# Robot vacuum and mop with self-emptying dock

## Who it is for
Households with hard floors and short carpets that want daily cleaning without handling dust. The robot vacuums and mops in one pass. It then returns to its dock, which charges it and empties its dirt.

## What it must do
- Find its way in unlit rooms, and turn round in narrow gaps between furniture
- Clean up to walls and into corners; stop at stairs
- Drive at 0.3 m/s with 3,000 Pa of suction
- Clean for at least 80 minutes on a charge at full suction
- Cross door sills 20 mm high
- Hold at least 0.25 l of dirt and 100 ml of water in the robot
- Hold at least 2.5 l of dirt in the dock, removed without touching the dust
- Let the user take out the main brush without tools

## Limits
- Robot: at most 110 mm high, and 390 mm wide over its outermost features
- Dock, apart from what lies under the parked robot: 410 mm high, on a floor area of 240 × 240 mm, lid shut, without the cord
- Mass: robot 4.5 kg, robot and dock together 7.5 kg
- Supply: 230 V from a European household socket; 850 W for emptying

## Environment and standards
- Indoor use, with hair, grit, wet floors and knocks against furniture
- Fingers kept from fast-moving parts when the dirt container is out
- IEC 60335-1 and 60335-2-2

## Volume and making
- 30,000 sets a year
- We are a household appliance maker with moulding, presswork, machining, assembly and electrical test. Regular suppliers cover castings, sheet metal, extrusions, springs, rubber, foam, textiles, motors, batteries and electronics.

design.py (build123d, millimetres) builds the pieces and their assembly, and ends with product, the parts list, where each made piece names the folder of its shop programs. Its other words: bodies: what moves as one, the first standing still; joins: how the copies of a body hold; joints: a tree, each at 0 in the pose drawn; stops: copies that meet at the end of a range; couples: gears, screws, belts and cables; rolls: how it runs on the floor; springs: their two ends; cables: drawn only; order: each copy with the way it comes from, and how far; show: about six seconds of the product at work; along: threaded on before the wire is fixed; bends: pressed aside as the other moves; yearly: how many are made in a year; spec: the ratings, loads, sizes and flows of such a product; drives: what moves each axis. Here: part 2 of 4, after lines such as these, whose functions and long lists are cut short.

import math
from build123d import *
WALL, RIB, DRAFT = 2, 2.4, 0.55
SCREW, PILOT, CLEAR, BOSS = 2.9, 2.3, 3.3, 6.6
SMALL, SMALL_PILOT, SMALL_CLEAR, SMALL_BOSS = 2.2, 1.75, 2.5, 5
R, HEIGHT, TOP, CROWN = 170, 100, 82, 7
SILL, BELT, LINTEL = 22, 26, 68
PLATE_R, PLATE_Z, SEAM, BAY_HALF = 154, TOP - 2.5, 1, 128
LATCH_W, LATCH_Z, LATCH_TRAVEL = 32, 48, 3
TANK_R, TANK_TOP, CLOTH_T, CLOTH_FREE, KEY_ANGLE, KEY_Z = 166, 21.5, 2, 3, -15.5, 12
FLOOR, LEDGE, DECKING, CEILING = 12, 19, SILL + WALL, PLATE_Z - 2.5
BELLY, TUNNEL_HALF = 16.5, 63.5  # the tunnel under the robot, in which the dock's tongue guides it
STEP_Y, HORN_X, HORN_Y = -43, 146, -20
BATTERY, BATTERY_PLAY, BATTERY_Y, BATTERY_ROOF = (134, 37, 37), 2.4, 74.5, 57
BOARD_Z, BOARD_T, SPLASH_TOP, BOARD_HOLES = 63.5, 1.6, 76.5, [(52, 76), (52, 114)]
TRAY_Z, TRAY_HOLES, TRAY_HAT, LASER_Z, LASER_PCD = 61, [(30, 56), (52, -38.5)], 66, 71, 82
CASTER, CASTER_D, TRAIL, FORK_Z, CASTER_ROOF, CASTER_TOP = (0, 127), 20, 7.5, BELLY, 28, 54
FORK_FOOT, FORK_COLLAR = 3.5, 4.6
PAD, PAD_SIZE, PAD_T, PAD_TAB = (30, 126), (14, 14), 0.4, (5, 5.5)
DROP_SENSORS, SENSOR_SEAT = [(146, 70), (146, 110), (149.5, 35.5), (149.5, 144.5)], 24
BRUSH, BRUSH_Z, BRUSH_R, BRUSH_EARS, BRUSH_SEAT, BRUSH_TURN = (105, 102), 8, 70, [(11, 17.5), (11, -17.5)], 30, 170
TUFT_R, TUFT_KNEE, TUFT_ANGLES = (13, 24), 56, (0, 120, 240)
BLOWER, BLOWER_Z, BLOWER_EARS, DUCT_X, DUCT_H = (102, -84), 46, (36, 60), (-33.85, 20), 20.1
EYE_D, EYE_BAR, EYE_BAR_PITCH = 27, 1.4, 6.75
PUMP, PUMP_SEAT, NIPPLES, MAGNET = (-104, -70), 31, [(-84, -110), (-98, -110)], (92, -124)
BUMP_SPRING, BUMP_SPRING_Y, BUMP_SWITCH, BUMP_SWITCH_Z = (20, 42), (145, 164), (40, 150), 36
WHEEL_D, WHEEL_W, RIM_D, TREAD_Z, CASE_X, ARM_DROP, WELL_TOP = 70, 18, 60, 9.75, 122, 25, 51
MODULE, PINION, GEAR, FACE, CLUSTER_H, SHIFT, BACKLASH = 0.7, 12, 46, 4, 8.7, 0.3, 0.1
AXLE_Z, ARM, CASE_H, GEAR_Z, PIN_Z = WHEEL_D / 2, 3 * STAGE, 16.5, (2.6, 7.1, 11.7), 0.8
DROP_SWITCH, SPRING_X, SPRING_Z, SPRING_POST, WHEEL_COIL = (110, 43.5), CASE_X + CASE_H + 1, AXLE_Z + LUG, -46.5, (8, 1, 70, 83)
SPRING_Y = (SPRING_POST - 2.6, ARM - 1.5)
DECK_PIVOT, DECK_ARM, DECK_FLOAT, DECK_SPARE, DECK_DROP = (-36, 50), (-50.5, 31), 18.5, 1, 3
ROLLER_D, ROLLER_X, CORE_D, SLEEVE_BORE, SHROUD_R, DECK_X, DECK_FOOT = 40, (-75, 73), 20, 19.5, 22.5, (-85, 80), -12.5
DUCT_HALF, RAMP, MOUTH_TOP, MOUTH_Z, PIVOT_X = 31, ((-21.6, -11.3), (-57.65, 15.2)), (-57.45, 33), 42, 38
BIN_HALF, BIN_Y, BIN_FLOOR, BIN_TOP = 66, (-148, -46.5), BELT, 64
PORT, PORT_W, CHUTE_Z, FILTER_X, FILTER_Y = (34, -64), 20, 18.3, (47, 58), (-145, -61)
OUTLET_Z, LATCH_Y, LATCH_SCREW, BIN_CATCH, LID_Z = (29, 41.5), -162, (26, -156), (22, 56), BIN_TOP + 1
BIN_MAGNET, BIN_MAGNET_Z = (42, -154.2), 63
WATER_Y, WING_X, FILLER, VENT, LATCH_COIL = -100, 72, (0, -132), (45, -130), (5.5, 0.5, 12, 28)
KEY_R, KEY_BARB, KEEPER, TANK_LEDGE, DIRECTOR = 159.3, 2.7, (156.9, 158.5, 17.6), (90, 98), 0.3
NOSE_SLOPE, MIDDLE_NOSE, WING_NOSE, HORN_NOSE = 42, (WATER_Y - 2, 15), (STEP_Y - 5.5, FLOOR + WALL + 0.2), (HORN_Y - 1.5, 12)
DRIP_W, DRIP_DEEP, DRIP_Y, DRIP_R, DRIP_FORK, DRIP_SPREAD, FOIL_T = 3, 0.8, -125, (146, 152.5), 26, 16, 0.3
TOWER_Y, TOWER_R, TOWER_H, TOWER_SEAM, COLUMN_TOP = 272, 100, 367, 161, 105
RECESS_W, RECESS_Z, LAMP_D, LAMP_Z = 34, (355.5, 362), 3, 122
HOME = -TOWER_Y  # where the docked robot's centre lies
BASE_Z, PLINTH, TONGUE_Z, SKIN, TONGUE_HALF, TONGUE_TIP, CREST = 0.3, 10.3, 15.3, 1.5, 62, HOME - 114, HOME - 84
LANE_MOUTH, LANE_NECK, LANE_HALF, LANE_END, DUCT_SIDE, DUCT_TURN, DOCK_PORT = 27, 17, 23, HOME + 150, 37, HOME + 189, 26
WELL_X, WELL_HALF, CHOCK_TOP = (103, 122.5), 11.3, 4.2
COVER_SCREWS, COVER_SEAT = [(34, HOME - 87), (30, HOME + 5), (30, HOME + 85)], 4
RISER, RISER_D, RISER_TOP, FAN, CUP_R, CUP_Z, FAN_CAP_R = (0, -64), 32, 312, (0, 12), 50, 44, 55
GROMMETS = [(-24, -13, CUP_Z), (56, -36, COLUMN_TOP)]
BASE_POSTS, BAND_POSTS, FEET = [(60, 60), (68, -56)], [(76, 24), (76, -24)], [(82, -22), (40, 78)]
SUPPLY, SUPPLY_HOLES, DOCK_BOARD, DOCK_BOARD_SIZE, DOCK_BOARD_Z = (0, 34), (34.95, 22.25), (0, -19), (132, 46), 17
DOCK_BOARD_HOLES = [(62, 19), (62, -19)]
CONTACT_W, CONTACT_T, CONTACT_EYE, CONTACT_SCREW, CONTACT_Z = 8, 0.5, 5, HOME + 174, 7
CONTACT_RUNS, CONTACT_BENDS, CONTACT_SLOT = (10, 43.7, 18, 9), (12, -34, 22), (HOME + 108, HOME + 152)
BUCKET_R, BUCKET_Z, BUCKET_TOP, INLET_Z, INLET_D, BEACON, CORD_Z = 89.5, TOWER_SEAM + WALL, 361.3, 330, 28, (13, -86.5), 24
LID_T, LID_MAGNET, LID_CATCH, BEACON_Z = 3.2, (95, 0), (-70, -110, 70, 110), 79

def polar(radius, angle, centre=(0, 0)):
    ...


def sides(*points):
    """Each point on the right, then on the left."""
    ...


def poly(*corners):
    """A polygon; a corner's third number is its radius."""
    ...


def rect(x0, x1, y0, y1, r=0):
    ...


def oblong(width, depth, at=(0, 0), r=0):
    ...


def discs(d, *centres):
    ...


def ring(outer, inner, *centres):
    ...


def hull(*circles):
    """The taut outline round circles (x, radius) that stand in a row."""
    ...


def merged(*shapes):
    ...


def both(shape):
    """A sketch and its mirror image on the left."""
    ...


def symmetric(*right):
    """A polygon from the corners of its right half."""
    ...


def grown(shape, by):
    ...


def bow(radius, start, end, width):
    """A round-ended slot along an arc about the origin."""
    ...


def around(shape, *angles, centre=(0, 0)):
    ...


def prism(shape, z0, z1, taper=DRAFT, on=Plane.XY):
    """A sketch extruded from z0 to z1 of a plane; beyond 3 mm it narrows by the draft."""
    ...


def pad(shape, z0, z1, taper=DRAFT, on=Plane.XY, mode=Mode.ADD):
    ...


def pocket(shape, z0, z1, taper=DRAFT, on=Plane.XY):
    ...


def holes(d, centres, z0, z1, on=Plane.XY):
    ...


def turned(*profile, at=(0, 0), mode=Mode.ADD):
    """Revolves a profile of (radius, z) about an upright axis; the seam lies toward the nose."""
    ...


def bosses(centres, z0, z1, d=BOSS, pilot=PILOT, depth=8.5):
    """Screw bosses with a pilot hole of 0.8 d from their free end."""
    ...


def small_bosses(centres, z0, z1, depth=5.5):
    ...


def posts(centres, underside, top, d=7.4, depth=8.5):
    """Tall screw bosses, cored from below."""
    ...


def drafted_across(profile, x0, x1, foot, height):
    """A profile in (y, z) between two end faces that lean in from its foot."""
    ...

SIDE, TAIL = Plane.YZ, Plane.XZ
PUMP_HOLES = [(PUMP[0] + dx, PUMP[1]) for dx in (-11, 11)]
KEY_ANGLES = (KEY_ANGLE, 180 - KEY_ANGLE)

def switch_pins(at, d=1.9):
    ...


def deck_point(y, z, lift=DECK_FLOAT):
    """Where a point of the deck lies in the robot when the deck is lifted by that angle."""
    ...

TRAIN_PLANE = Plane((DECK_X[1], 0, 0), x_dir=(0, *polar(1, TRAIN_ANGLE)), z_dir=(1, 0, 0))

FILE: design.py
def chevrons(section):
    """Twists a section from the roller's middle to both ends, which lead and so gather the dirt toward the duct."""
    half = (ROLLER_X[1] - ROLLER_X[0]) / 2
    with BuildPart(mode=Mode.PRIVATE) as part:
        for face in section.faces():
            add(Solid.extrude_linear_with_rotation(face, (0, 0, 0), (0, 0, half), -40))
        mirror(about=Plane.XY)
    return part.part


def make_roller_sleeve():
    with BuildPart() as sleeve:
        blades = around(rect(CORE_D / 2 + 1, ROLLER_D / 2 - 0.02, -0.8, 0.8), *range(0, 360, 90))
        add(chevrons(merged(discs(CORE_D + 4), blades)))
        holes(SLEEVE_BORE, [(0, 0)], -80, 80)
    return sleeve.part


def roller_plug():
    turned((0, 0), (13, 0), (13, -WALL), (7.97, -WALL), (7.91, -7.5), (7.5, -8), (6.2, -8), (6.1, -WALL), (0, -WALL))


def make_drive_plug():
    with BuildPart() as plug:
        roller_plug()
        pad(oblong(5.1, 5.1, r=0.6), 0, 7.5)
        holes(2.2, [(0, 0)], -WALL, 6)
    return plug.part


def make_idle_plug():
    with BuildPart() as plug:
        roller_plug()
        pad(discs(7), -1, -8)
        holes(2.96, [(0, 0)], 0, -7)
    return plug.part


def make_bearing_cap():
    with BuildPart() as cap:
        pad(oblong(12, 12, r=1), 0, 6)
        pad(discs(7), 6, 10.7)
        holes(3.15, [(0, 0)], 10.7, 1.5)
        pocket(oblong(9.6, 9.6, r=0.5) - discs(6.4), 0, 4.5)
    return cap.part


# ---- Caster and side brushes ----

def caster_keyhole():
    """The pin's seat in a leg: a slit above it leaves a springy jaw, and a throat of 2.4 holds the pin until the wheel is pulled."""
    jaw = poly((-1.48, 0), (-0.3, 0), (-0.3, 6, 0.5), (-1.48, 6, 0.5))
    mouth = FORK_FOOT - 1 - CASTER_D / 2
    throat = poly((-1.2, 0), (-1.2, -1.6), (-2.2, mouth), (2.2, mouth), (1.2, -1.6), (1.2, 0))
    return merged(discs(2.96), jaw, throat).moved(Pos(-TRAIL, CASTER_D / 2))


def make_caster_fork():
    """Its stem and collar run in silicone grease, and the long stem keeps it from cocking in its socket."""
    top = CASTER_ROOF - 0.6
    with BuildPart() as fork:
        turned((16.3, FORK_Z), (18.3, FORK_Z), (18, top, 3), (FORK_COLLAR, top), (FORK_COLLAR, CASTER_ROOF), (3.58, CASTER_ROOF), (3.32, CASTER_TOP + 0.2), (0, CASTER_TOP + 0.2), (0, top - WALL), (16, top - WALL, 1))
        leg = poly((-TRAIL - 3.6, top - 1.8), (-TRAIL - 3.3, FORK_FOOT), (0, FORK_FOOT), (14.8, FORK_Z), (14.6, 24), (13.3, top - 1.8))  # its slope rides up a threshold until the wheel can roll over the edge
        for s in (1, -1):
            add(drafted_across(leg, s * 8.6 - 1.4, s * 8.6 + 1.4, top - 1.8, FORK_FOOT - top))
        holes(PILOT, [(0, 0)], CASTER_TOP + 0.2, CASTER_TOP - 9)
        pocket(discs(3.4), top - WALL, CASTER_TOP - 10.5)
        pocket(caster_keyhole(), -11, 11, 0, SIDE)
    return fork.part


def make_caster_wheel():
    r = CASTER_D / 2
    with BuildPart() as wheel:
        turned((1.6, -7), (3.4, -7), (3.5, -1), (r - 2.8, -1), (r - 2.7, -6.5), (r - 1.2, -6.5), (r, -2), (r, 2), (r - 1.2, 6.5), (r - 2.7, 6.5), (r - 2.8, 1), (3.5, 1), (3.4, 7), (1.6, 7))
    return wheel.part


def make_brush_hub(drilled=True):
    with BuildPart() as hub:
        turned((0, -1.5), (3.5, -1.5), (3.7, -3.3), (6, -3.3), (12.5, -1), (13, 0), (12.5, 3), (10.8, 3), (10.6, 0.5), (4.7, 0.5), (4.5, 3), (0, 3))
        for angle in TUFT_ANGLES:
            arm = Plane((0, 0, 0), z_dir=(*polar(1, angle), 0))
            pad(discs(5), 11, TUFT_R[1], 0, arm)
            if drilled:
                holes(3, [(0, 0)], *TUFT_R, arm)
        pocket(oblong(5.1, 5.1), 3, 0.5)  # square drive
        holes(SMALL_CLEAR, [(0, 0)], -1.5, 0.5)
    return hub.part


def make_bristle_tuft():
    """Bent as it lies on the floor; free, its tips hang 3 mm lower."""
    root, floor = TUFT_R[1] + 0.5, 0.46 - BRUSH_Z
    with BuildPart() as tuft:
        pad(discs(2.9), TUFT_R[0], root + 0.5, 0, SIDE)
        for k in (-2, -1, 0, 1, 2):
            start, knee, tip = Vector(root, k * 0.45, 0.45 - 0.9 * (k % 2)), Vector(TUFT_KNEE, k * 1.8, floor), Vector(BRUSH_R, k * 2.4, floor)
            with BuildLine() as strand:
                FilletPolyline(start, knee, tip, radius=20)
            sweep(Plane(start, z_dir=knee - start).location * discs(0.9), strand.line)
    return tuft.part


# ---- Bin ----

def bin_front_windows():
    """The dirt mouth, and two windows for the lid's catches, which the mouth's seal covers."""
    return merged(oblong(2 * DUCT_HALF - 5.2, 16, (0, MOUTH_Z), 2), both(oblong(10.6, 3, BIN_CATCH)))


def bin_outlet():
    return rect(BLOWER[1] - 17.5, BLOWER[1] + 17.5, *OUTLET_Z, 2)


def make_bin():
    (rear, front), floor, half = BIN_Y, BIN_FLOOR + WALL, BIN_HALF
    with BuildPart() as tub:
        turned((R - 2.7, SILL + 0.3), (R - 1.3, SILL + 0.3), (R, BELT), (R - 0.75, LINTEL - 0.2), (R - 2.55, LINTEL - 0.2), (R - 3, BELT))
        pad(rect(-BAY_HALF, BAY_HALF, -R - 1, -90), SILL, LINTEL, mode=Mode.INTERSECT)
        pad(discs(2 * R - 4) & rect(-half, half, -R, front), BIN_FLOOR, floor)
        pad(rect(-half, half, rear, front, 3), BIN_FLOOR, BIN_TOP)
        pad(discs(2 * R - 4) & merged(both(rect(half - RIB, half, -R, rear + 3)), rect(-20.5, 20.5, -R, -154.4)), BIN_FLOOR, BIN_TOP)
        pocket(rect(WALL - 0.1 - half, half - WALL + 0.1, rear + WALL, front - WALL, 1.5), BIN_TOP, floor)
        # latch well and its notch in the face
        pocket(rect(-18.4, 18.4, -166, -156.5), BIN_TOP, floor)
        pocket(rect(-LATCH_W / 2 - 0.45, LATCH_W / 2 + 0.45, -R - 1, -160), LINTEL, LATCH_Z - LATCH_TRAVEL)
        pad(discs(4, (0, LATCH_Y)), floor - 1, floor + 8)
        pad(both(rect(20, LATCH_SCREW[0], LATCH_SCREW[1] - 1, LATCH_SCREW[1] + 1)), floor - 1, BIN_TOP)
        bosses(sides(LATCH_SCREW), floor - 1, BIN_TOP, BOSS, SMALL_PILOT, 6)
        pocket(discs(3.8, *sides(LATCH_SCREW)), BIN_FLOOR, BIN_TOP - 7.5)
        # posts for the magnets that hold the lid's tail down
        pad(both(merged(discs(9.4, BIN_MAGNET), rect(BIN_MAGNET[0] - 1, BIN_MAGNET[0] + 1, BIN_MAGNET[1], rear + 1))), floor - 1, BIN_MAGNET_Z)
        holes(6.1, sides(BIN_MAGNET), BIN_MAGNET_Z - 3, BIN_MAGNET_Z)
        pocket(discs(6, *sides(BIN_MAGNET)), BIN_FLOOR, BIN_MAGNET_Z - 4.5)
        # filter guides, with the clean room behind them
        pad(merged(rect(FILTER_X[0] - 2.2, half - 1, FILTER_Y[1], FILTER_Y[1] + 2.2), *[rect(x, x + 2.1, y, y + 4) for x in (FILTER_X[0] - 2.1, FILTER_X[1]) for y in (rear + 1, FILTER_Y[1] - 3)]), floor - 1, BIN_TOP)
        pocket(bin_front_windows(), -front - 1, -front + 3, 0, TAIL)
        pocket(bin_outlet(), half + 1, half - 3, 0, SIDE)
        # emptying ports, each in a rim that slides on the chute
        pad(merged(both(oblong(PORT_W + 14, PORT_W + 15, (PORT[0], PORT[1] - 0.5), 4) - oblong(PORT_W + 10, PORT_W + 11.5, (PORT[0], PORT[1] - 0.25), 2)), both(rect(half - WALL, half, rear, front - 3))), BIN_FLOOR, DECKING)
        pocket(both(oblong(PORT_W, PORT_W, (PORT[0], PORT[1] + 2), 2)), BIN_FLOOR, floor)
    return tub.part


def lid_outline():
    return rect(-BIN_HALF - 1.3, BIN_HALF + 1.3, BIN_Y[0] - 1.3, BIN_Y[1] + 1.3, 4)


def make_bin_lid():
    wall, (x, z) = BIN_Y[1] - WALL, BIN_CATCH
    with BuildPart() as lid:
        ear = merged(discs(9.4, BIN_MAGNET), rect(BIN_MAGNET[0] - 4.7, BIN_MAGNET[0] + 4.7, BIN_MAGNET[1], BIN_Y[0]))
        pad(merged(lid_outline(), both(ear)), LID_Z, LID_Z + WALL)
        pad(discs(8.8, *sides(BIN_MAGNET)), LID_Z, BIN_MAGNET_Z)
        holes(6.1, sides(BIN_MAGNET), BIN_MAGNET_Z, BIN_MAGNET_Z + 3)
        pad(merged(rect(-40, 40, BIN_Y[0] + 2.2, BIN_Y[0] + 3.6), rect(1.8 + 0.4 - BIN_HALF, 3.6 - BIN_HALF, -135, -60)), LID_Z, LID_Z - 3)  # locating lips
        hook = poly((wall - 1.5, LID_Z), (wall - 0.1, LID_Z), (wall - 0.2, z + 1.4), (wall + 0.5, z + 1.4), (wall + 0.5, z + 0.8), (wall - 0.4, z - 1.3), (wall - 1.3, z - 1.3))
        for s in (1, -1):
            add(drafted_across(hook, s * x - 5, s * x + 5, LID_Z, -12))
    return lid.part


def make_bin_seal():
    with BuildPart() as seal:
        rim = lid_outline() - rect(1.8 - BIN_HALF, BIN_HALF - 1.8, BIN_Y[0] + 1.8, BIN_Y[1] - 1.8, 1)
        over_filter = merged(rect(FILTER_X[0] - 2.2, FILTER_X[1], BIN_Y[0], FILTER_Y[1]), rect(FILTER_X[0] - 2.2, BIN_HALF, FILTER_Y[1] - 1, FILTER_Y[1] + 3))
        pad(merged(rim, over_filter), 0, 1.5)
    return seal.part


def make_mouth_flap():
    """Stuck on along its top edge; suction lifts it, and it keeps the dirt in when the blower stops."""
    with BuildPart() as flap:
        pad(oblong(2 * DUCT_HALF, 22, r=2), 0, 0.5)
    return flap.part


def make_mouth_seal():
    """Squeezed evenly by the duct when the deck is down."""
    with BuildPart() as seal:
        pad(oblong(2 * DUCT_HALF + 11, 33, r=3) - oblong(2 * DUCT_HALF - 6, 15.6, r=2), 0, 5, 0)
    return seal.part


def make_port_seal():
    with BuildPart() as seal:
        pad(oblong(PORT_W + 17, PORT_W + 19, r=5) - oblong(PORT_W + 9, PORT_W + 11, r=2), 0, 4, 0)
    return seal.part


def make_flap():
    """Stuck on along its rear edge; the dock's suction bends it open, behind the way that the dirt takes."""
    with BuildPart() as flap:
        pad(oblong(PORT_W + 4, PORT_W + 9, r=2), 0, 1.5)
    return flap.part


def make_latch():
    """About the middle of its underside; a finger in the scoop presses it down."""
    half, high, face = LATCH_W / 2, LINTEL - 0.2 - LATCH_Z, R + 1.3 + LATCH_Y
    hook = R - 3.3 + LATCH_Y
    with BuildPart() as latch:
        pad(poly((-half, 0, 2.5), (half, 0, 2.5), (half, high), (-half, high)), -5, face, on=TAIL)
        pad(rect(-18, 18, 0, BIN_TOP - LATCH_Z), -5, -3, on=TAIL)  # guide flange
        pad(both(rect(half - 1, 18, 1.5, BIN_TOP - LATCH_Z)), -3, 3.4, on=TAIL)
        pocket(poly((1.5 - half, 2, 1.5), (half - 1.5, 2, 1.5), (half - 1.5, high - 1.2), (1.5 - half, high - 1.2)), face, -2.8, on=TAIL)
        pad(poly((-hook, high - 1), (-hook, high + 2.8), (1 - hook, high + 2.8), (3, high - 0.3), (3, high - 1)), -7, 7, 0, SIDE)
    return latch.part


def make_latch_cover():
    with BuildPart() as cover:
        pad(rect(-30, 30, -162, -151, 3) - rect(-16.5, 16.5, -170, -156.6), BIN_TOP, BIN_TOP + WALL)
        holes(SMALL_CLEAR, sides(LATCH_SCREW), BIN_TOP, BIN_TOP + WALL)
    return cover.part


def blower_eye():
    """Three bars across the eye keep fingers from the impeller while the bin is out"""
    return discs(EYE_D) - merged(*[oblong(EYE_D + 2, EYE_BAR, (0, k * EYE_BAR_PITCH)) for k in (-1, 0, 1)])


def make_blower_duct():
    """Leads the filtered air from the bin's side to the blower's eye."""
    mouth, end = DUCT_X
    with BuildPart() as duct:
        pad(rect(-20, 20, WALL, DUCT_H, 1), mouth, end, on=SIDE)
        pad(rect(-21.9, 21.9, 0, DUCT_H + 1.8, 1), mouth, mouth + WALL, on=SIDE)
        pocket(rect(-18, 18, 2 * WALL, DUCT_H - WALL, 0.5), mouth, end - WALL, on=SIDE)
        pocket(blower_eye(), DUCT_H - WALL - 1, DUCT_H)
    return duct.part


def make_outlet_seal():
    with BuildPart() as seal:
        pad(oblong(43.6, 21.6, r=1) - oblong(35.4, 13, r=1), 0, 3)
    return seal.part


def make_blower_gasket():
    with BuildPart() as gasket:
        pad(ring(39, EYE_D), 0, 3)
    return gasket.part


def make_battery_pad():
    with BuildPart() as foam:
        pad(oblong(100, 16, r=1), 0, 2)
    return foam.part


def make_exhaust_foam():
    with BuildPart() as foam:
        pad(oblong(34, 40, r=2), 0, 6, 0)
    return foam.part


# ---- Water tank and mop ----

TANK_RIM, WASHER_Z, LID_SEAT = TANK_TOP - 0.7, SILL - 1, TANK_TOP - WALL


def tank_outline(inset=0):
    x, y, horn, wing = HORN_X + 0.4 + inset, STEP_Y - 1.5 - inset, HORN_Y - 1.5 - inset, WING_X + inset
    return symmetric((R, -R), (R, horn), (x, horn), (x, y), (wing, y, 6 - inset), (wing, WATER_Y - inset))


def water_outline(grow=0):
    with BuildSketch(mode=Mode.PRIVATE) as sketch:
        add(discs(2 * (TANK_R - 3 + grow)) & rect(-R, R, -R, WATER_Y - 3 + grow))
        fillet(sketch.vertices().group_by(Axis.Y)[-1], 1 + grow)
    return sketch.sketch


def nose_y(nose, z):
    return nose[0] - (nose[1] - z) / math.tan(math.radians(NOSE_SLOPE))


def under_noses(inset=0):
    """The room under the sloping fronts of middle, wings and horns, which ride up what the chassis has passed."""
    x, rooms = HORN_X + 0.6, []
    plans = [rect(-WING_X - 0.3, WING_X + 0.3, -R, 0), symmetric((x, 0), (x, STEP_Y - 0.5), (x - 7, STEP_Y - 25)), rect(-R, R, -R, 0)]
    for plan, nose in zip(plans, (MIDDLE_NOSE, WING_NOSE, HORN_NOSE)):
        with BuildPart(mode=Mode.PRIVATE) as room:
            pad(poly((nose_y(nose, 0), 0), nose, (0, nose[1]), (0, 0)).moved(Pos(-0.4 * inset, inset)), -R, R, 0, SIDE)
            pad(grown(plan, inset), 0, TANK_RIM, mode=Mode.INTERSECT)
        rooms.append(room.part)
    return rooms


def tank_hull(inset=0):
    with BuildPart(mode=Mode.PRIVATE) as hull:
        turned((0, CLOTH_T + inset), (TANK_R - 1.2 - inset, CLOTH_T + inset, 2 - inset / 2), (TANK_R - inset, TANK_RIM), (0, TANK_RIM))
        pad(tank_outline(inset), TANK_RIM, CLOTH_T, mode=Mode.INTERSECT)
        for room in under_noses(inset):
            add(room, mode=Mode.SUBTRACT)
    return hull.part


def key_plane(angle):
    """Sketch: along the wall and up; depth runs outward."""
    return Plane((0, 0, 0), x_dir=(*polar(1, angle + 90), 0), z_dir=(*polar(1, angle), 0))


def key_windows(out=R):
    window = oblong(17.2, 10.6, (polar(TANK_R - 1.8, KEY_ANGLE)[1], KEY_Z), 1.2)
    return [prism(window, s * (HORN_X + 5), s * out, 0, SIDE)[0] for s in (1, -1)]


DRIP_OUTLETS = [polar(DRIP_R[1], 270 + a * DRIP_FORK + b * DRIP_SPREAD) for a in (1, -1) for b in (1, -1)]


def drip_channels():
    """From the standpipe to the middle, then forking twice, so that the way to each of the four outlets is as long."""
    (inner, outer), forks = DRIP_R, (270 - DRIP_FORK, 270 + DRIP_FORK)
    with BuildSketch(mode=Mode.PRIVATE) as sketch:
        with BuildLine(mode=Mode.PRIVATE) as feed:
            FilletPolyline(NIPPLES[0], (-80, -119.5), (-73, DRIP_Y), (0, DRIP_Y), (0, -inner + 0.5), radius=4)
        SlotArc(feed.wire(), DRIP_W)
        add(bow(inner, forks[0] - 0.2, forks[1] + 0.2, DRIP_W))
        add(around(rect(inner, outer, -1, 1), *forks))
        add([bow(outer, fork - DRIP_SPREAD, fork + DRIP_SPREAD, DRIP_W) for fork in forks])
    return sketch.sketch


def make_tank():
    floor = CLOTH_T + WALL
    with BuildPart() as tank:
        add(tank_hull())
        with BuildPart(mode=Mode.SUBTRACT):  # wings and horns, dry and open under the chassis
            add(tank_hull(WALL))
            pad(rect(-R, R, WATER_Y, 0), TANK_RIM, CLOTH_T, mode=Mode.INTERSECT)
            for angle, s in zip(KEY_ANGLES, (1, -1)):
                pocket(around(rect(KEY_R, R, -s * 27, -s * 20), angle), floor - 1, LID_SEAT - 2)  # lands for the keys
        with BuildPart(mode=Mode.SUBTRACT):  # water
            pad(water_outline(), LID_SEAT, floor)
            add(under_noses(WALL)[0], mode=Mode.SUBTRACT)
        pocket(water_outline(1.6), TANK_RIM, LID_SEAT)
        pad(both(rect(29.2, 30.8, -150, WATER_Y - 20)), floor - 1, LID_SEAT - 4)  # baffles
        pad(discs(6.6, NIPPLES[0]), floor - 1, LID_SEAT)  # standpipe: the pump's return has no joint under water
        seams = merged(water_outline(1.05) - water_outline(0.35), ring(5.2, 3.8, NIPPLES[0]))
        for seam in (Pos(Z=LID_SEAT) * seams).faces():  # energy directors, which melt as the lid is welded on
            ridge = Solid.extrude(seam, (0, 0, DIRECTOR))
            add(ridge.draft([face for face in ridge.faces() if abs(face.normal_at().Z) < 0.5], Plane.XY.offset(LID_SEAT), 45))
        for nose, x0, x1 in ((MIDDLE_NOSE, -WING_X, WING_X), (WING_NOSE, WING_X + 0.3, 140), (WING_NOSE, -140, -WING_X - 0.3)):  # lips ahead of the cloth
            pad(poly((nose_y(nose, CLOTH_T), CLOTH_T), (nose_y(nose, 1), 1), (nose_y(nose, 1) - 1.5, 1), (nose_y(nose, 1) - 1.5, CLOTH_T)), x0, x1, 0, SIDE)
        add(key_windows(), mode=Mode.SUBTRACT)
        pocket(both(rect(KEEPER[0] - 0.6, KEEPER[1] + 0.6, HORN_Y - 5, HORN_Y)), TANK_RIM, KEEPER[2] - 0.4)  # ways for the chassis's keepers
        pocket(drip_channels(), CLOTH_T, CLOTH_T + DRIP_DEEP)
        pocket(discs(2.7, NIPPLES[0]), LID_SEAT, CLOTH_T)
    return tank.part


def make_drip_foil():
    """Self-adhesive; it shuts the channels but for their four outlets."""
    front = NIPPLES[0][1] + 6
    with BuildPart() as foil:
        pad((discs(2 * DRIP_R[1] + 12) & symmetric((R, -R), (R, front), (WING_X + 0.5, front), (WING_X + 0.5, DRIP_Y + 5.7))) - discs(DRIP_W, *DRIP_OUTLETS), 0, FOIL_T)
    return foil.part


def make_tank_lid():
    with BuildPart() as lid:
        pad(water_outline(1.4), LID_SEAT, TANK_TOP)
        pad(discs(5.5, NIPPLES[1]), LID_SEAT, CLOTH_T + WALL + 1)  # dip pipe
        pad(discs(13.4, *sides(MAGNET)), LID_SEAT, LID_SEAT - 2.5)
        pad(discs(27, FILLER), LID_SEAT, LID_SEAT - WALL)
        pocket(discs(2.7, *NIPPLES), TANK_TOP, CLOTH_T)
        holes(11.4, NIPPLES, WASHER_Z, TANK_TOP)
        holes(10.1, sides(MAGNET), SILL - 3, TANK_TOP)
        holes(23, [FILLER], LID_SEAT, TANK_TOP)  # the plug lies flush, with room for a nail
        holes(12, [FILLER], LID_SEAT - WALL, TANK_TOP)
        holes(2, [VENT], LID_SEAT, TANK_TOP)  # air comes in here, through the vent patch, as the pump draws
    return lid.part


def make_water_seal():
    """Closed-cell foam, soft enough for the magnets to squeeze."""
    with BuildPart() as seal:
        pad(ring(11, 2.7), 0, 1.5)
    return seal.part


def make_filler_plug():
    with BuildPart() as plug:
        turned((0, 0), (4, 0), (4, -4), (5.6, -4), (6.15, -3), (6.15, 0), (9, 0), (9, 2, 0.5), (0, 2))
    return plug.part


def make_right_tank_key():
    """A springy arm along the tank's wall, with a button through it and a barb that catches ahead of the chassis's keeper; z points outward."""
    out, top = TANK_R - 1.1 - KEY_R, TANK_RIM - 0.3
    with BuildPart() as key:
        pad(merged(rect(-27, 7.5, 7.5, 16.5, 1), rect(0, 11, 15, top)), -1.6, 0)
        pad(oblong(16, 10, (0, KEY_Z), 1.2), -1.6, out)
        pocket(oblong(12.6, 6.6, (0, KEY_Z), 0.5), -1.6, out - 1.8)
        pad(poly((7.4, 0), (7.4, KEY_BARB), (8, KEY_BARB), (11, 0)), -top, -KEEPER[2], 0, TAIL)
    return key.part


def make_left_tank_key():
    with BuildPart() as key:
        mirror(make_right_tank_key(), Plane.YZ)
    return key.part


def make_mop_cloth():
    """Thicker than the room under the tank, so that it presses on the floor."""
    wings, middle = nose_y(WING_NOSE, 1) - 1.8, nose_y(MIDDLE_NOSE, 1) - 1.8
    with BuildPart() as cloth:
        outline = discs(2 * TANK_R - 3) & symmetric((R, -R), (R, wings), (WING_X + 0.5, wings, 6), (WING_X + 0.5, middle))
        pad(outline - rect(-16, 16, -R - 5, 16 - TANK_R, 5), 0, CLOTH_FREE)
    return cloth.part


# ---- Dock: the origin on the floor under the tower's axis ----

def tongue_outline(inset=0):
    """Two prongs that join under the riser. The lane between them funnels the caster in, and is wide enough for it to swivel."""
    lane = [(LANE_HALF, LANE_END, 12), (LANE_HALF, HOME - 30), (LANE_NECK, HOME - 44), (LANE_NECK, CREST - 2), (LANE_MOUTH, TONGUE_TIP)]
    return grown(symmetric(*lane, (TONGUE_HALF - 8, TONGUE_TIP), (TONGUE_HALF, HOME - 60), (TONGUE_HALF, RISER[1] + RISER_D / 2 + 2.6, 36)), -inset)


def island(inset=0):
    """What the two ducts run round: the lane, and beside it the channels of the contacts."""
    return grown(symmetric((LANE_NECK, HOME - 52), (DUCT_SIDE, HOME - 5), (DUCT_SIDE, DUCT_TURN, 6)), -inset)


def cover_outline(play=0):
    return tongue_outline(1 + play) & rect(-R, R, CREST - 9 + play, 0)


def ramp(inset=0):
    """The room above the tongue's ramp, or that far under its face."""
    return poly((TONGUE_TIP - 1, 0.5 - inset), (CREST, TONGUE_Z - inset), (CREST, TONGUE_Z + 1), (TONGUE_TIP - 1, TONGUE_Z + 1))


COVER_HOLES = [*sides(*COVER_SCREWS), (0, HOME + 172)]
SUPPLY_POSTS = [(SUPPLY[0] + x, SUPPLY[1] + s * y) for x, y in sides(SUPPLY_HOLES) for s in (1, -1)]
CATCH_MAGNETS, LID_MAGNET_Z = [polar(LID_MAGNET[0], angle) for angle in LID_CATCH], TOWER_H - WALL - 3
DOCK_BOARD_POSTS = [(DOCK_BOARD[0] + x, DOCK_BOARD[1] + y) for x, y in sides(*DOCK_BOARD_HOLES)]


def make_dock_base():
    """The ducts are 12 high and 23 wide: larger than what passes under the roller's core."""
    foot, floor, roof, duct_end = BASE_Z, BASE_Z + SKIN, TONGUE_Z - SKIN, HOME + PORT[1] - 15
    with BuildPart() as base:
        pad(discs(2 * TOWER_R), foot, PLINTH)
        pad(tongue_outline(), foot, TONGUE_Z)
        pad(rect(-3, 3, LANE_END - 4, LANE_END + 0.5, 1), foot, foot + 2.5)  # for the sprue
        pocket(discs(2 * TOWER_R - 4.4) - tongue_outline(-0.1), foot, PLINTH - WALL)
        pocket((tongue_outline(WALL) & rect(-R, R, duct_end, 0)) - island(), foot, roof)  # ducts
        pocket(tongue_outline(WALL) & island(SKIN) & rect(-R, R, HOME - 25.5, 0), foot, roof)  # contact channels
        with BuildPart(mode=Mode.SUBTRACT):
            pad(tongue_outline(WALL) & rect(-R, R, TONGUE_TIP + 4, duct_end - WALL), foot, roof)
            pocket(ramp(SKIN + 0.2), -R, R, 0, SIDE)
        pocket(cover_outline(), foot, floor)
        small_bosses(COVER_HOLES, roof + 0.5, COVER_SEAT)
        pocket(ramp(), -R, R, 0, SIDE)
        pocket(both(oblong(DOCK_PORT, DOCK_PORT, (PORT[0], HOME + PORT[1]), 2)), roof, TONGUE_Z)
        # wheel wells: the tyres drop into the windows and meet the chocks with the ports in line
        plate = poly((TONGUE_HALF - 0.8, HOME - 34), (WELL_X[1] + 6, HOME - 22, 6), (WELL_X[1] + 6, HOME + 26, 6), (TONGUE_HALF - 0.8, HOME + 26))
        pad(both(plate - rect(*WELL_X, HOME - WELL_HALF, HOME + WELL_HALF)), foot, floor)
        chock = poly((WELL_HALF, floor), (WELL_HALF + 5.6, CHOCK_TOP), (WELL_HALF + 7, CHOCK_TOP), (WELL_HALF + 9, floor)).moved(Pos(HOME))
        for s in (1, -1):
            pad(chock, s * WELL_X[0], s * WELL_X[1], 0, SIDE)
        # contacts: only their crests stand out of the slots
        small_bosses(sides((PAD[0], CONTACT_SCREW)), roof + 0.5, CONTACT_Z + CONTACT_T, 6.6)
        pocket(both(merged(rect(PAD[0] - CONTACT_W / 2 - 0.5, PAD[0] + CONTACT_W / 2 + 0.5, *CONTACT_SLOT), oblong(7, 4, (PAD[0], CONTACT_SCREW + 9), 1))), roof, TONGUE_Z)
        pad(ring(2 * TOWER_R - 6.2, 2 * TOWER_R - 9.2) - rect(-TONGUE_HALF - 4, TONGUE_HALF + 4, -R, 0), PLINTH, PLINTH + 3)  # centres the column
        pad(discs(RISER_D + 4.8, RISER), TONGUE_Z, TONGUE_Z + 14)
        pocket(discs(RISER_D + 0.35, RISER), TONGUE_Z + 14, TONGUE_Z)
        holes(RISER_D - 4, [RISER], roof, TONGUE_Z)
        pad(discs(16, *sides(*FEET)), PLINTH - 1, 3)
        pocket(discs(12.4, *sides(*FEET)), PLINTH, 4.7)
        pad(discs(BOSS, *SUPPLY_POSTS, *DOCK_BOARD_POSTS), PLINTH - 1, PLINTH - 4)  # 2 mm of plastic under each screw's tip
        bosses(SUPPLY_POSTS + DOCK_BOARD_POSTS, PLINTH - 1, DOCK_BOARD_Z, depth=8.7)
        pad(discs(13.4, *sides(*BASE_POSTS)), PLINTH - 1, COLUMN_TOP - 10)
        pocket(discs(9.4, *sides(*BASE_POSTS)), PLINTH - WALL, COLUMN_TOP - 10 - WALL)
        holes(CLEAR, sides(*BASE_POSTS), COLUMN_TOP - 10 - WALL, COLUMN_TOP - 10)
    return base.part


def make_duct_cover():
    """Clear and screwed on, so that a clog can be seen and taken out; the suction draws it tight."""
    with BuildPart() as cover:
        pad(cover_outline(0.15), BASE_Z, BASE_Z + SKIN)
        pad(discs(7.6, *COVER_HOLES), BASE_Z + SKIN, COVER_SEAT)
        holes(4.8, COVER_HOLES, BASE_Z, COVER_SEAT - SKIN)
        holes(SMALL_CLEAR, COVER_HOLES, BASE_Z, COVER_SEAT)
    return cover.part


def contact_path():
    """The corners of the contact's underside, from its root toward the robot."""
    points, angle = [(0, 0)], 180
    for run, bend in zip(CONTACT_RUNS, (0, *CONTACT_BENDS)):
        angle -= bend
        points.append(polar(run, angle, points[-1]))
    return points


def make_dock_contact():
    """Its tip lies under the tongue's skin, which limits its rise."""
    with BuildPart() as contact:
        under, bends = contact_path(), (0, *CONTACT_BENDS, 0)
        leans = [sum(bends[:k]) + bend / 2 for k, bend in enumerate(bends)]
        over = [polar(CONTACT_T / math.cos(math.radians(bend / 2)), 90 - lean, p) for p, lean, bend in zip(under, leans, bends)]
        radii = [(1 + CONTACT_T * (bend > 0), 1 + CONTACT_T * (bend < 0)) if bend else (0, 0) for bend in bends]
        pad(poly(*[(*p, r[0]) for p, r in zip(under, radii)], *[(*p, r[1]) for p, r in zip(over[::-1], radii[::-1])]), -CONTACT_W / 2, CONTACT_W / 2, 0, SIDE)
        holes(SMALL_CLEAR, [(0, -CONTACT_EYE)], 0, CONTACT_T)
    return contact.part


def column_openings():  # the supply's cooling slots and the cord grip's hole
    return merged(*[oblong(64, 3, (0, 72 + 7 * k), 1.2) for k in range(3)], discs(11.1, (0, CORD_Z)) & oblong(12, 10, (0, CORD_Z)))


def tongue_way():
    return prism(rect(-TONGUE_HALF - 0.2, TONGUE_HALF + 0.2, -R, -60), PLINTH, TONGUE_Z)


def make_column():
    with BuildPart() as column:
        turned((TOWER_R - 2.3, PLINTH), (TOWER_R, PLINTH), (TOWER_R - 0.9, COLUMN_TOP), (TOWER_R - 3.2, COLUMN_TOP))
        add(tongue_way(), mode=Mode.SUBTRACT)
        pocket(column_openings(), -TOWER_R - 1, -85, 0, TAIL)
    return column.part


def exhaust_slots():
    return merged(*[oblong(40, 3, (x, 116 + 6 * k), 1.2) for x in (-22, 22) for k in range(7)])

def make_band():
    """Its floor and the motor's cup shut the exhaust off from the boards below; the air rises out of the cup and leaves by the slots behind."""
    floor = COLUMN_TOP + WALL
    with BuildPart() as band:
        turned((0, COLUMN_TOP), (TOWER_R - 0.1, COLUMN_TOP, 0.6), (TOWER_R - 0.65, TOWER_SEAM, 0.5), (TOWER_R - 2.6, TOWER_SEAM), (TOWER_R - 3.1, floor), (0, floor))
        pad(ring(2 * TOWER_R - 8, 2 * TOWER_R - 11) - rect(-25, 25, -R, 0), COLUMN_TOP, COLUMN_TOP - 3)  # centres the column
        turned((0, CUP_Z), (CUP_R - 0.6, CUP_Z, 3), (CUP_R, floor), (0, floor), at=FAN)  # motor cup
        turned((0, CUP_Z + WALL), (CUP_R - 2.6, CUP_Z + WALL, 1), (CUP_R - 2, floor), (0, floor), at=FAN, mode=Mode.SUBTRACT)
        pad(ring(48.2, 44, FAN), CUP_Z + 1, CUP_Z + 10)
        pocket(exhaust_slots(), -TOWER_R - 1, -80, 0, TAIL)
        pad(discs(RISER_D + 6.6, RISER), floor - 1, BUCKET_Z - 2.2)
        pocket(discs(RISER_D + 1.6, RISER), COLUMN_TOP, BUCKET_Z)
        posts(sides(*BAND_POSTS), COLUMN_TOP, TOWER_SEAM, 8, 9.5)
        bosses(sides(*BASE_POSTS), floor - 1, COLUMN_TOP - 10, depth=9)
        bosses(sides(BEACON), floor - 1, BEACON_Z, 7.4, depth=9)
        pocket(discs(4.2, *sides(BEACON)), floor, BEACON_Z + 10.5)
        for x, y, z in GROMMETS:
            holes(12, [(x, y)], z, z + WALL)
        holes(LAMP_D + 0.1, [(0, LAMP_Z)], TOWER_R + 1, TOWER_R - 5, TAIL)
    return band.part


def make_tower_shell():
    top, foot, head = TOWER_H - WALL, TOWER_R - 0.8, TOWER_R + 1  # the cylinder tapers by its draft
    with BuildPart() as shell:
        turned((BUCKET_R - 3, TOWER_SEAM), (foot, TOWER_SEAM, 0.6), (head, top), (head - 2.3, top), (foot - 2.3, BUCKET_Z), (BUCKET_R - 3, BUCKET_Z))
        pad(both(merged(*[rect(x - 5, 88, y - 5, y + 5, 3) for x, y in BAND_POSTS])), TOWER_SEAM, BUCKET_Z)
        holes(CLEAR, sides(*BAND_POSTS), TOWER_SEAM, BUCKET_Z)
        pocket(rect(BUCKET_R - 4, BUCKET_R + 6, -4, 4, 2), TOWER_SEAM, BUCKET_Z)  # an open notch for the lid sensor's lead
        pocket(rect(-RECESS_W / 2, RECESS_W / 2, *RECESS_Z, 2), TOWER_R + 3, 90, 0, TAIL)
    return shell.part


def make_dock_lid():
    """Lifts off: hinged and open, it would tip the dock at a push of 4 N."""
    under, inner = TOWER_H - WALL, TOWER_H - LID_T
    with BuildPart() as lid:
        turned((0, inner), (TOWER_R - 3, inner), (TOWER_R - 2.8, under), (TOWER_R + 1, under), (TOWER_R + 1, TOWER_H, 0.8), (0, TOWER_H))
        pad(merged(ring(170, 167), ring(61, 58), around(rect(30, 84, -0.7, 0.7), *range(0, 360, 45))), under + 1, under - 10.5)  # ribs against the vacuum
        pad(ring(196.4, 193) & rect(-RECESS_W / 2 - 4, RECESS_W / 2 + 4, -R, 0), under + 1, RECESS_Z[0] - 2)  # back of the finger recess
        pad(ring(197.2, 195) & rect(-RECESS_W / 2 + 3, RECESS_W / 2 - 3, -R, 0), under + 1, RECESS_Z[1] - 1)  # nail ledge
        pad(discs(6.6, LID_MAGNET, *CATCH_MAGNETS), under + 1, LID_MAGNET_Z)
        holes(4.1, [LID_MAGNET, *CATCH_MAGNETS], LID_MAGNET_Z, LID_MAGNET_Z + 2)
    return lid.part


def make_lid_seal():
    with BuildPart() as seal:
        pad(ring(183, 170.4), 0, 3.5, 0)
    return seal.part


def make_bag_chamber():
    floor, rim = BUCKET_Z + 2.4, BUCKET_R + 1.8
    with BuildPart() as bucket:
        turned((0, BUCKET_Z), (BUCKET_R, BUCKET_Z, 3), (rim, BUCKET_TOP), (rim - 2.2, BUCKET_TOP), (BUCKET_R - 2.2, floor, 1), (0, floor))
        pad(ring(94, 90.4, FAN), floor - 1, floor + 7)  # seat of the motor filter
        pad(around(rect(46, 68, -0.8, 0.8), *range(-30, 211, 40), centre=FAN), floor - 1, floor + 9)  # the bag stands on these
        pocket(around(poly((6, -1.4), (25, -7), (25, 7), (6, 1.4)), *range(0, 360, 45), centre=FAN), BUCKET_Z, floor)
        pad(merged(discs(6.6, *CATCH_MAGNETS), around(rect(rim - 1, LID_MAGNET[0], -3.3, 3.3), *LID_CATCH)), BUCKET_TOP, BUCKET_TOP - 3)
        holes(4.1, CATCH_MAGNETS, LID_MAGNET_Z - 2, BUCKET_TOP)
        pad(ring(2 * FAN_CAP_R + 4, 2 * FAN_CAP_R - 0.4, FAN) - rect(-24, 24, -R, 0), BUCKET_Z, BUCKET_Z - 14)  # holds the head of the motor in its rubber cap
        holes(RISER_D + 0.6, [RISER], BUCKET_Z, floor)
        holes(CLEAR, sides(*BAND_POSTS), BUCKET_Z, floor)
    return bucket.part


def make_riser():
    with BuildPart() as pipe:
        pad(ring(RISER_D, RISER_D - 2 * WALL), 0, RISER_TOP - TONGUE_Z, 0)
    return pipe.part


def make_bag_inlet():
    """Turns the air into the bag, whose collar slides into its rails; z = 0 on the riser's end, over which the hard TPE is stretched."""
    face, mid = RISER_D / 2 + 5, INLET_Z - RISER_TOP
    with BuildPart() as inlet:
        turned((0, -12), (RISER_D / 2 + 2.6, -12), (RISER_D / 2 + 2.1, mid + 17, 4), (0, mid + 17))
        pad(merged(rect(-37, 37, face - 2.4, face + 0.1), both(merged(rect(34.8, 37, face - 1, face + 4.4), rect(31, 37, face + 2.2, face + 4.4)))), -12, mid + 21)
        pad(rect(-36, 36, face - 1, face + 4), -12, -10)
        pad(poly((-16.5, -12), (16.5, -12), (16, mid + 16, 15.8), (-16, mid + 16, 15.8)), -face + 1, -4, 0, TAIL)
        pocket(both(rect(8, 14.4, 10, face - 2.4) - discs(RISER_D + 4.4)), -12, 4)
        turned((0, -12), (RISER_D / 2 + 0.3, -12), (RISER_D / 2 - 0.4, -10.5), (RISER_D / 2 - 0.52, 0), (RISER_D / 2 - 1.2, 0), (RISER_D / 2 - 1.5, mid + 15, 2), (0, mid + 15), mode=Mode.SUBTRACT)
        with Locations(along_y(0, face - 0.4, mid)):  # a bead round the bore seals on the collar, and presses it against the rails
            Torus(17.5, 1.2)
        pocket(discs(INLET_D, (0, mid)), -face - 1, -2, on=TAIL)
    return inlet.part


def make_riser_seal():
    with BuildPart() as seal:
        pad(ring(RISER_D + 9, RISER_D - 0.6), 0, 3)
    return seal.part


def make_fan_gasket():
    """A rubber cap, stretched over the motor's head; its ridge seals round the eye. z = 0 on the head."""
    with BuildPart() as gasket:
        turned((28, 0), (51.7, 0, 5.7), (51.7, -11), (FAN_CAP_R, -11), (FAN_CAP_R, 1.5), (FAN_CAP_R - 2, 3.5), (37, 3.5), (35, 8.2), (30, 8.2))
    return gasket.part


def make_fan_mount():
    with BuildPart() as mount:
        turned((8, 0), (22.3, 0), (22.3, 12), (14.7, 12), (14.7, 6), (8, 6))
    return mount.part


def make_motor_filter():
    with BuildPart() as foam:
        pad(discs(91), 0, 6, 0)
    return foam.part


def make_exhaust_filter():
    """Fills the gap between the motor and the mouth of its cup."""
    with BuildPart() as foam:
        pad(ring(2 * CUP_R - 3, 75), 0, 12, 0)
    return foam.part


def make_dock_board():
    with BuildPart() as board:
        pad(oblong(*DOCK_BOARD_SIZE), 0, BOARD_T)
        holes(3.2, sides(*DOCK_BOARD_HOLES), 0, BOARD_T)
    return board.part


# ---- Bought parts ----

def make_screw(d, length, head, high, tapping=True):
    tip = (0.1 * d, 0.8 * d) if tapping else (0.38 * d, 0.12 * d)
    with BuildPart() as screw:
        turned((0, -length), (tip[0], -length), (d / 2, tip[1] - length), (d / 2, 0), (head / 2, 0), (head / 2, 0.55 * high), (head / 3, high), (0, high))
        pocket(around(oblong(0.5 * head, 0.12 * head), 0, 90), high, 0.45 * high)
    return screw.part


def make_round(d, length, bore=0, chamfer=0):
    """Dowels, bushes, washers, magnets and feet."""
    with BuildPart() as part:
        if chamfer:
            turned((0, 0), (d / 2 - chamfer, 0), (d / 2, chamfer), (d / 2, length - chamfer), (d / 2 - chamfer, length), (0, length))
        else:
            pad(ring(d, bore) if bore else discs(d), 0, length, 0)
    return part.part


def make_spring(coil, length):
    outer, wire = coil[:2]
    return make_round(outer, length, outer - 2 * wire)


def make_wheel_spring():
    """Close wound, with 3 to 5 N of initial tension."""
    (outer, wire), length = WHEEL_COIL[:2], SPRING_Y[1] - SPRING_Y[0]
    eye = (outer - wire) / 2
    with BuildPart() as spring:
        pad(ring(outer, outer - 2 * wire), 2 * eye, length - 2 * eye, 0)
        for centre, root in ((eye, 2 * eye + 1), (length - eye, length - 2 * eye - 1)):
            pad(merged(ring(2 * eye, outer - 2 * wire, (0, centre)), rect(eye - 0.4, eye + 0.3, *sorted((centre, root)))), -0.35, 0.35, 0, TAIL)
    return spring.part


def make_motor_can(d, length, boss, shaft, thread, pitch):
    """A brushed motor with its front face on z = 0 and two tapped holes along y."""
    with BuildPart() as can:
        turned((shaft / 2 + 0.02, -length), (d / 2, -length, 0.8), (d / 2, 0, 0.8), (boss / 2, 0), (boss / 2, 1.8), (shaft / 2 + 0.02, 1.8), (shaft / 2 + 0.02, -4), (d / 2 - 3, -4), (d / 2 - 3, 5 - length), (shaft / 2 + 0.02, 5 - length))
        holes(thread, [(0, pitch / 2), (0, -pitch / 2)], 0, -3.7)
        pad(merged(oblong(2.4, 0.5, (0, d / 2 - 4)), oblong(2.4, 0.5, (0, 4 - d / 2))), -length, -length - 3)
    return can.part


def make_armature(d, length, shaft, magnet=False):
    tail = -length - (6 if magnet else 0)
    with BuildPart() as rotor:
        pad(discs(shaft), tail, GEAR_Z[0] + FACE + 0.2, 0)
        pad(discs(d - 6.8), -4.2, 5.2 - length, 0)
        if magnet:
            pad(discs(11), tail, tail + 2.4)
    return rotor.part


def make_encoder_board():
    with BuildPart() as board:
        pad(ring(22, 4) - merged(oblong(2.4, 0.5, (0, 8.2)), oblong(2.4, 0.5, (0, -8.2))), -1.2, 0)
        pad(oblong(3.5, 12, (8, 0)), -1.2, -6, 0)  # socket
        pad(oblong(1.6, 4, (-7, 0)), -1.2, -5, 0)  # Hall sensor
    return board.part


def make_brush_gearmotor():
    """The output on the origin, the motor along +x."""
    with BuildPart() as unit:
        pad(hull((0, 13), (22, 12.5)), LEDGE + 2.3, BRUSH_SEAT + WALL, 0)
        pad(merged(discs(6.4, *BRUSH_EARS), oblong(6.4, 35, (BRUSH_EARS[0][0], 0))), BRUSH_SEAT, BRUSH_SEAT + WALL)
        pad(discs(21, (22, 0)), BRUSH_SEAT + WALL, 57, 0)
        pad(discs(12), LEDGE + 2.3, FLOOR, 0)
        holes(CLEAR, BRUSH_EARS, BRUSH_SEAT, BRUSH_SEAT + WALL)
        holes(8.1, [(0, 0)], FLOOR, BRUSH_SEAT)
    return unit.part


def make_brush_shaft():
    with BuildPart() as shaft:
        pad(discs(8), BRUSH_Z + 3, BRUSH_SEAT - 0.2, 0)
        pad(oblong(5, 5), BRUSH_Z + 3, BRUSH_Z + 0.5)
        holes(SMALL_PILOT, [(0, 0)], BRUSH_Z + 0.5, BRUSH_Z + 7)
    return shaft.part


def make_laser_base():
    ears, motor = [polar(LASER_PCD / 2, a) for a in range(0, 360, 90)], polar(42, 235)
    with BuildPart() as base:
        pad(merged(discs(72), around(hull((0, 8), (LASER_PCD / 2, 4)), 0, 90, 180, 270), around(hull((0, 30), (42, 13)), 235)), LASER_Z, LASER_Z + WALL)
        pad(discs(66), LASER_Z, TRAY_Z + 3, 0)
        pad(discs(24.4, motor), LASER_Z, 56.5, 0)
        pad(discs(9, motor), LASER_Z + WALL, LASER_Z + 5)  # motor pulley
        pad(oblong(12, 5, (-18, 29)), LASER_Z, LASER_Z - 6, 0)  # socket
        holes(26.1, [(0, 0)], LASER_Z + WALL, LASER_Z - 5)
        holes(CLEAR, ears, LASER_Z, LASER_Z + WALL)
    return base.part


def make_laser_head():
    with BuildPart() as head:
        turned((0, LASER_Z - 4.9), (13, LASER_Z - 4.9), (13, LASER_Z + 2.3), (27, LASER_Z + 2.3), (26, LASER_Z + 3.8), (27, LASER_Z + 5.3), (31, LASER_Z + 5.3), (31, HEIGHT - 4, 2), (0, HEIGHT - 4))
        pocket(merged(discs(9, (-13, 87)), oblong(15, 8, (17, 87), 3.5)), 32, 20, 0, TAIL)  # laser and lens
    return head.part


def make_blower_case():
    nozzle = poly((0, 6), (36, 6), (44, 24), (0, 24))
    with BuildPart() as case:
        turned((0, 0), (32, 0, 2), (32, 21, 4), (22, 21), (22, 26, 1), (0, 26))
        pad(nozzle, 1, 20, 0)
        pad(around(hull((0, 9), (BLOWER_EARS[0], 4)), BLOWER_EARS[1], BLOWER_EARS[1] + 180), 0, WALL)
        pad(oblong(6, 12, (-20, 8)), 21, 27, 0)  # socket
        turned((0, 0), (13, 0), (13, 2), (30, 2), (30, 18), (4.05, 18), (4.05, 24), (0, 24), mode=Mode.SUBTRACT)
        pocket(rect(10, 60, 7.5, 22.5), 2.5, 18, 0)
        holes(CLEAR, [polar(BLOWER_EARS[0], BLOWER_EARS[1] + a) for a in (0, 180)], 0, WALL)
    return case.part


def impeller(d, eye, z0, z1, blades):
    pad(discs(d), z1 - 1, z1)
    pad(ring(d, eye), z0, z0 + 1)
    pad(around(poly((eye / 2 + 0.5, 0), (eye / 2 + 1.5, 0), (0.4 * d, 0.28 * d), (0.4 * d - 1, 0.28 * d)), *[k * 360 / blades for k in range(blades)]), z0 + 1, z1 - 1, 0)


def make_blower_impeller():
    with BuildPart() as rotor:
        impeller(54, 26, 3, 17, 9)
        pad(discs(8), 16, 23.9, 0)
    return rotor.part


def make_dock_fan_case():
    """A through-flow vacuum motor, standing on its tail bearing at z = 0."""
    with BuildPart() as case:
        turned((0, 0), (15, 0), (15, 9), (38, 9, 3), (38, 62), (52, 62, 2), (52, 104, 6), (18, 104), (18, 102.5), (50, 102.5, 4), (50, 64), (36, 64), (36, 60), (20.5, 60), (20.5, 20), (36, 20), (36, 11), (4.02, 11), (4.02, 2), (0, 2))
        pocket(around(rect(23, 34, -5, 5, 2), *range(0, 360, 60)), 8, 61, 0)  # air ways through the frame
    return case.part


def make_dock_fan_rotor():
    with BuildPart() as rotor:
        pad(discs(8), 2.1, 92, 0)
        pad(discs(40), 21, 59, 0)
        pad(discs(22), 12, 21, 0)
        pad(discs(92), 89, 90)
        pad(ring(92, 36), 98, 99)
        pad(around(poly((19, 0), (20, 0), (37, 26), (36, 26)), *range(0, 360, 40)), 90, 98, 0)
    return rotor.part


def make_battery():
    with BuildPart() as pack:
        pad(oblong(*BATTERY[1:], (0, BATTERY[2] / 2), 9), -BATTERY[0] / 2, BATTERY[0] / 2, 0, SIDE)
    return pack.part


def make_pump():
    with BuildPart() as pump:
        pad(oblong(15, 13, r=2), 0, 16, 0, TAIL)
        pad(discs(15.5) & oblong(16, 12), 0, -17, 0, TAIL)
        pad(discs(3.2, (-3.5, 0), (3.5, 0)), 16, 22, 0, TAIL)
        pad(oblong(28, 6, r=2.5), 0, WALL)
        holes(SMALL_CLEAR, [(x - PUMP[0], 0) for x, y in PUMP_HOLES], 0, WALL)
    return pump.part


def make_speaker():
    with BuildPart() as speaker:
        turned((0, 0), (8, 0), (8, 2), (14, 3), (14, 5), (12.5, 5), (4, 3.5), (0, 4))
    return speaker.part


def make_drop_sensor():
    with BuildPart() as sensor:
        pad(oblong(8, 16, r=1), BELLY + 0.5, SENSOR_SEAT + WALL, 0)
        pad(rect(-11, 0, -3, 3, 2), SENSOR_SEAT, SENSOR_SEAT + WALL)
        holes(SMALL_CLEAR, [(-8, 0)], SENSOR_SEAT, SENSOR_SEAT + WALL)
        holes(4, [(0, 4), (0, -4)], BELLY, BELLY + 2.5)
    return sensor.part


def make_wall_sensor():
    with BuildPart() as sensor:
        pad(oblong(16, 8, r=1), 0, 12, 0)
        holes(4, sides((4, 0)), 12, 10)
    return sensor.part


def make_microswitch():
    with BuildPart() as case:
        pad(rect(-6.4, 6.4, -1.5, 5, 0.4), 0, 5.8, 0)
        pad(merged(*[rect(x - 0.6, x + 0.6, -5, -1.5) for x in (-5.08, 0, 5.08)]), 2.65, 3.15)
        pocket(switch_pins((0, 0), 2), 0, 5.8, 0)
    return case.part


def make_switch_lever():
    with BuildPart() as lever:
        pad(poly((-5.8, 5), (-5, 5), (5.3, 7.5), (5.2, 7.8), (-5.8, 5.2)), 1.3, 4.5, 0)
    return lever.part


def make_power_switch():
    with BuildPart() as switch:
        pad(oblong(15, 10.5, r=1), 0, 1.5)
        pad(oblong(13.3, 8.3), 0, -10, 0)
        pad(poly((-5, 1.5), (5, 1.5), (5, 2.2), (0, 2.4), (-5, 3.8)), -3.4, 3.4, 0, TAIL)
        pad(both(poly((6.6, -2.6), (7.2, -2.6), (6.6, -7))), -2, 2, 0, TAIL)  # snap wings
        pad(both(oblong(0.6, 3.8, (2.5, 0))), -10, -15, 0)
    return switch.part


def make_filter():
    length, high = FILTER_Y[1] - FILTER_Y[0], BIN_TOP - BIN_FLOOR - WALL
    with BuildPart() as cartridge:
        pad(rect(*FILTER_Y, 0, high) - rect(FILTER_Y[0] + 2, FILTER_Y[1] - 2, 2, high - 2), *FILTER_X, 0, SIDE)
        folds = [(FILTER_X[k % 2] + (-1.5 if k % 2 else 0.5), FILTER_Y[0] + 1 + k * (length - 2) / 20) for k in range(21)]
        pad(poly(*folds, *[(x + 1, y) for x, y in folds[::-1]]), 1, high - 1, 0)
    return cartridge.part


def make_dust_bag():
    front, low, high = RISER[1] + RISER_D / 2 + 11, BUCKET_Z + 11.4, 353
    with BuildPart() as bag:
        for inset, mode in ((0, Mode.ADD), (0.8, Mode.SUBTRACT)):
            with BuildPart(mode=mode) as skin:
                pad(discs(171 - 2 * inset) & rect(-R, R, front + inset, R), low + inset, high - inset, 0)
                fillet(skin.edges(), 6 - inset)
        pad(discs(36, (0, INLET_Z)), -front - 0.5, -front + 3.9, 0, TAIL)
        holes(30, [(0, INLET_Z)], -front - 2, -front + 4, TAIL)
    return bag.part


def make_bag_collar():
    with BuildPart() as collar:
        pad(rect(-34.6, 34.6, RISER_TOP - 10 - INLET_Z, 24, 3) - discs(30), 0, 2)
    return collar.part


def make_power_supply():
    with BuildPart() as supply:
        pad(oblong(76.2, 50.8), 0, BOARD_T)
        holes(3.2, [(x - SUPPLY[0], y - SUPPLY[1]) for x, y in SUPPLY_POSTS], 0, BOARD_T)
        pad(oblong(24, 24, (2, 0), 2), BOARD_T, 23, 0)
        pad(merged(discs(16, (-22, 9)), discs(10, (22, 12), (22, -12))), BOARD_T, 22, 0)
        pad(both(oblong(7, 12, (33, 0))), BOARD_T, 11, 0)
    return supply.part


def make_beacon():
    """Two emitters, each with a code of its own; the fin between them parts the left beam from the right."""
    with BuildPart() as beacon:
        pad(oblong(2 * BEACON[0] + 8, 8, r=3), -WALL, 0)
        pad(rect(-7, 7, 1, 4), -WALL, -14, 0)
        pad(rect(-0.5, 0.5, -9.5, 1), -WALL, -14, 0)
        pad(discs(3, *sides((2.1, -9))), -1, 1, 0, TAIL)
        holes(CLEAR, sides((BEACON[0], 0)), -WALL, 0)
    return beacon.part


def make_grommet():
    """For a 12 mm hole in a 2 mm wall, whose underside lies on z = 0; the leads pierce its membrane."""
    with BuildPart() as grommet:
        turned((2, 0.6), (4, 0.6), (4, -2), (8, -2, 1), (8, 0), (6, 0), (6, WALL), (8, WALL), (8, WALL + 2, 1), (4, WALL + 2), (4, 1.4), (2, 1.4))
    return grommet.part


def make_lamp():
    with BuildPart() as lamp:
        turned((0, 0), (1.9, 0), (1.9, 1), (1.5, 1), (1.5, 5.1, 1.4), (0, 5.1))
        pad(oblong(3, 0.5), 0, -4, 0)
    return lamp.part


def make_reed_switch():
    with BuildPart() as reed:
        pad(oblong(4, 6, r=1), -18, 0, 0)
    return reed.part


def make_cord_grip():
    with BuildPart() as grip:
        turned((0, 0), (7, 0), (7, 3), (5, 6), (0, 6))
        pad(discs(11) & oblong(12, 9.9), 0, -9, 0)
        pad(both(poly((5.2, -2.6), (6.1, -2.6), (5.2, -8))), -1.5, 1.5, 0, TAIL)
        pocket(oblong(6.4, 6.4, r=3), 6, -9, 0)
    return grip.part


def make_mains_plug():
    with BuildPart() as plug:
        pad(discs(36.5), 0, -17, 0)
        turned((0, -17), (14, -17), (11, -34, 3), (5, -36), (4, -52), (0, -52))
        pad(discs(4.8, *sides((9.5, 0))), 0, 19, 0)
    return plug.part


# ---- Where things sit ----

def along_x(s, x, y, z):
    """A frame whose z points out to side s, and whose x points to the nose."""
    return Plane((s * x, y, z), x_dir=(0, 1, 0), z_dir=(s, 0, 0)).location


def along_y(x, y, z):
    """A frame whose z points to the nose."""
    return Pos(x, y, z) * Rot(X=-90)


def from_above(centres, z, frame=Location()):
    return [frame * Pos(*centre, z) for centre in centres]


def from_below(centres, z, frame=Location()):
    return [frame * Pos(*centre, z) * Rot(X=180) for centre in centres]


def spot(frame, *point):
    return [round(v, 3) for v in (frame * Pos(*point)).position]


HANDS = (("right", 1), ("left", -1))
ARMS = [along_x(s, CASE_X, 0, AXLE_Z) for _, s in HANDS]
DECK = Pos(0, *deck_point(0, 0)) * Rot(X=DECK_FLOAT)
GEARBOX = DECK * TRAIN_PLANE.location
ROLLER = GEARBOX * Pos(Z=-DECK_X[1])
DOCK = Pos(Y=TOWER_Y)
BRUSH_DRIVES = [Pos(*at) * Rot(Z=angle) for at, angle in zip(sides(BRUSH), (BRUSH_TURN, 180 - BRUSH_TURN))]
BRUSHES = [Pos(*at) * Rot(Z=angle) for at, angle in zip(sides(BRUSH), (0, 180))]
SWITCH_SEATS = [Pos(*DROP_SWITCH, WELL_TOP + WALL), Pos(-DROP_SWITCH[0], DROP_SWITCH[1], WELL_TOP + WALL + 5.8) * Rot(Y=180),
                Pos(*BUMP_SWITCH, BUMP_SWITCH_Z), Pos(-BUMP_SWITCH[0], BUMP_SWITCH[1], BUMP_SWITCH_Z + 5.8) * Rot(Y=180)]
KEY_SEATS = [key_plane(angle).offset(KEY_R).location for angle in KEY_ANGLES]
WHEEL_MOTOR, ROLLER_MOTOR = (24.4, 30.8), (27.7, 37.8)
FAN_Z, PLUG_AT = CUP_Z + WALL + 6, (60, TOWER_Y + 190, 18.25)
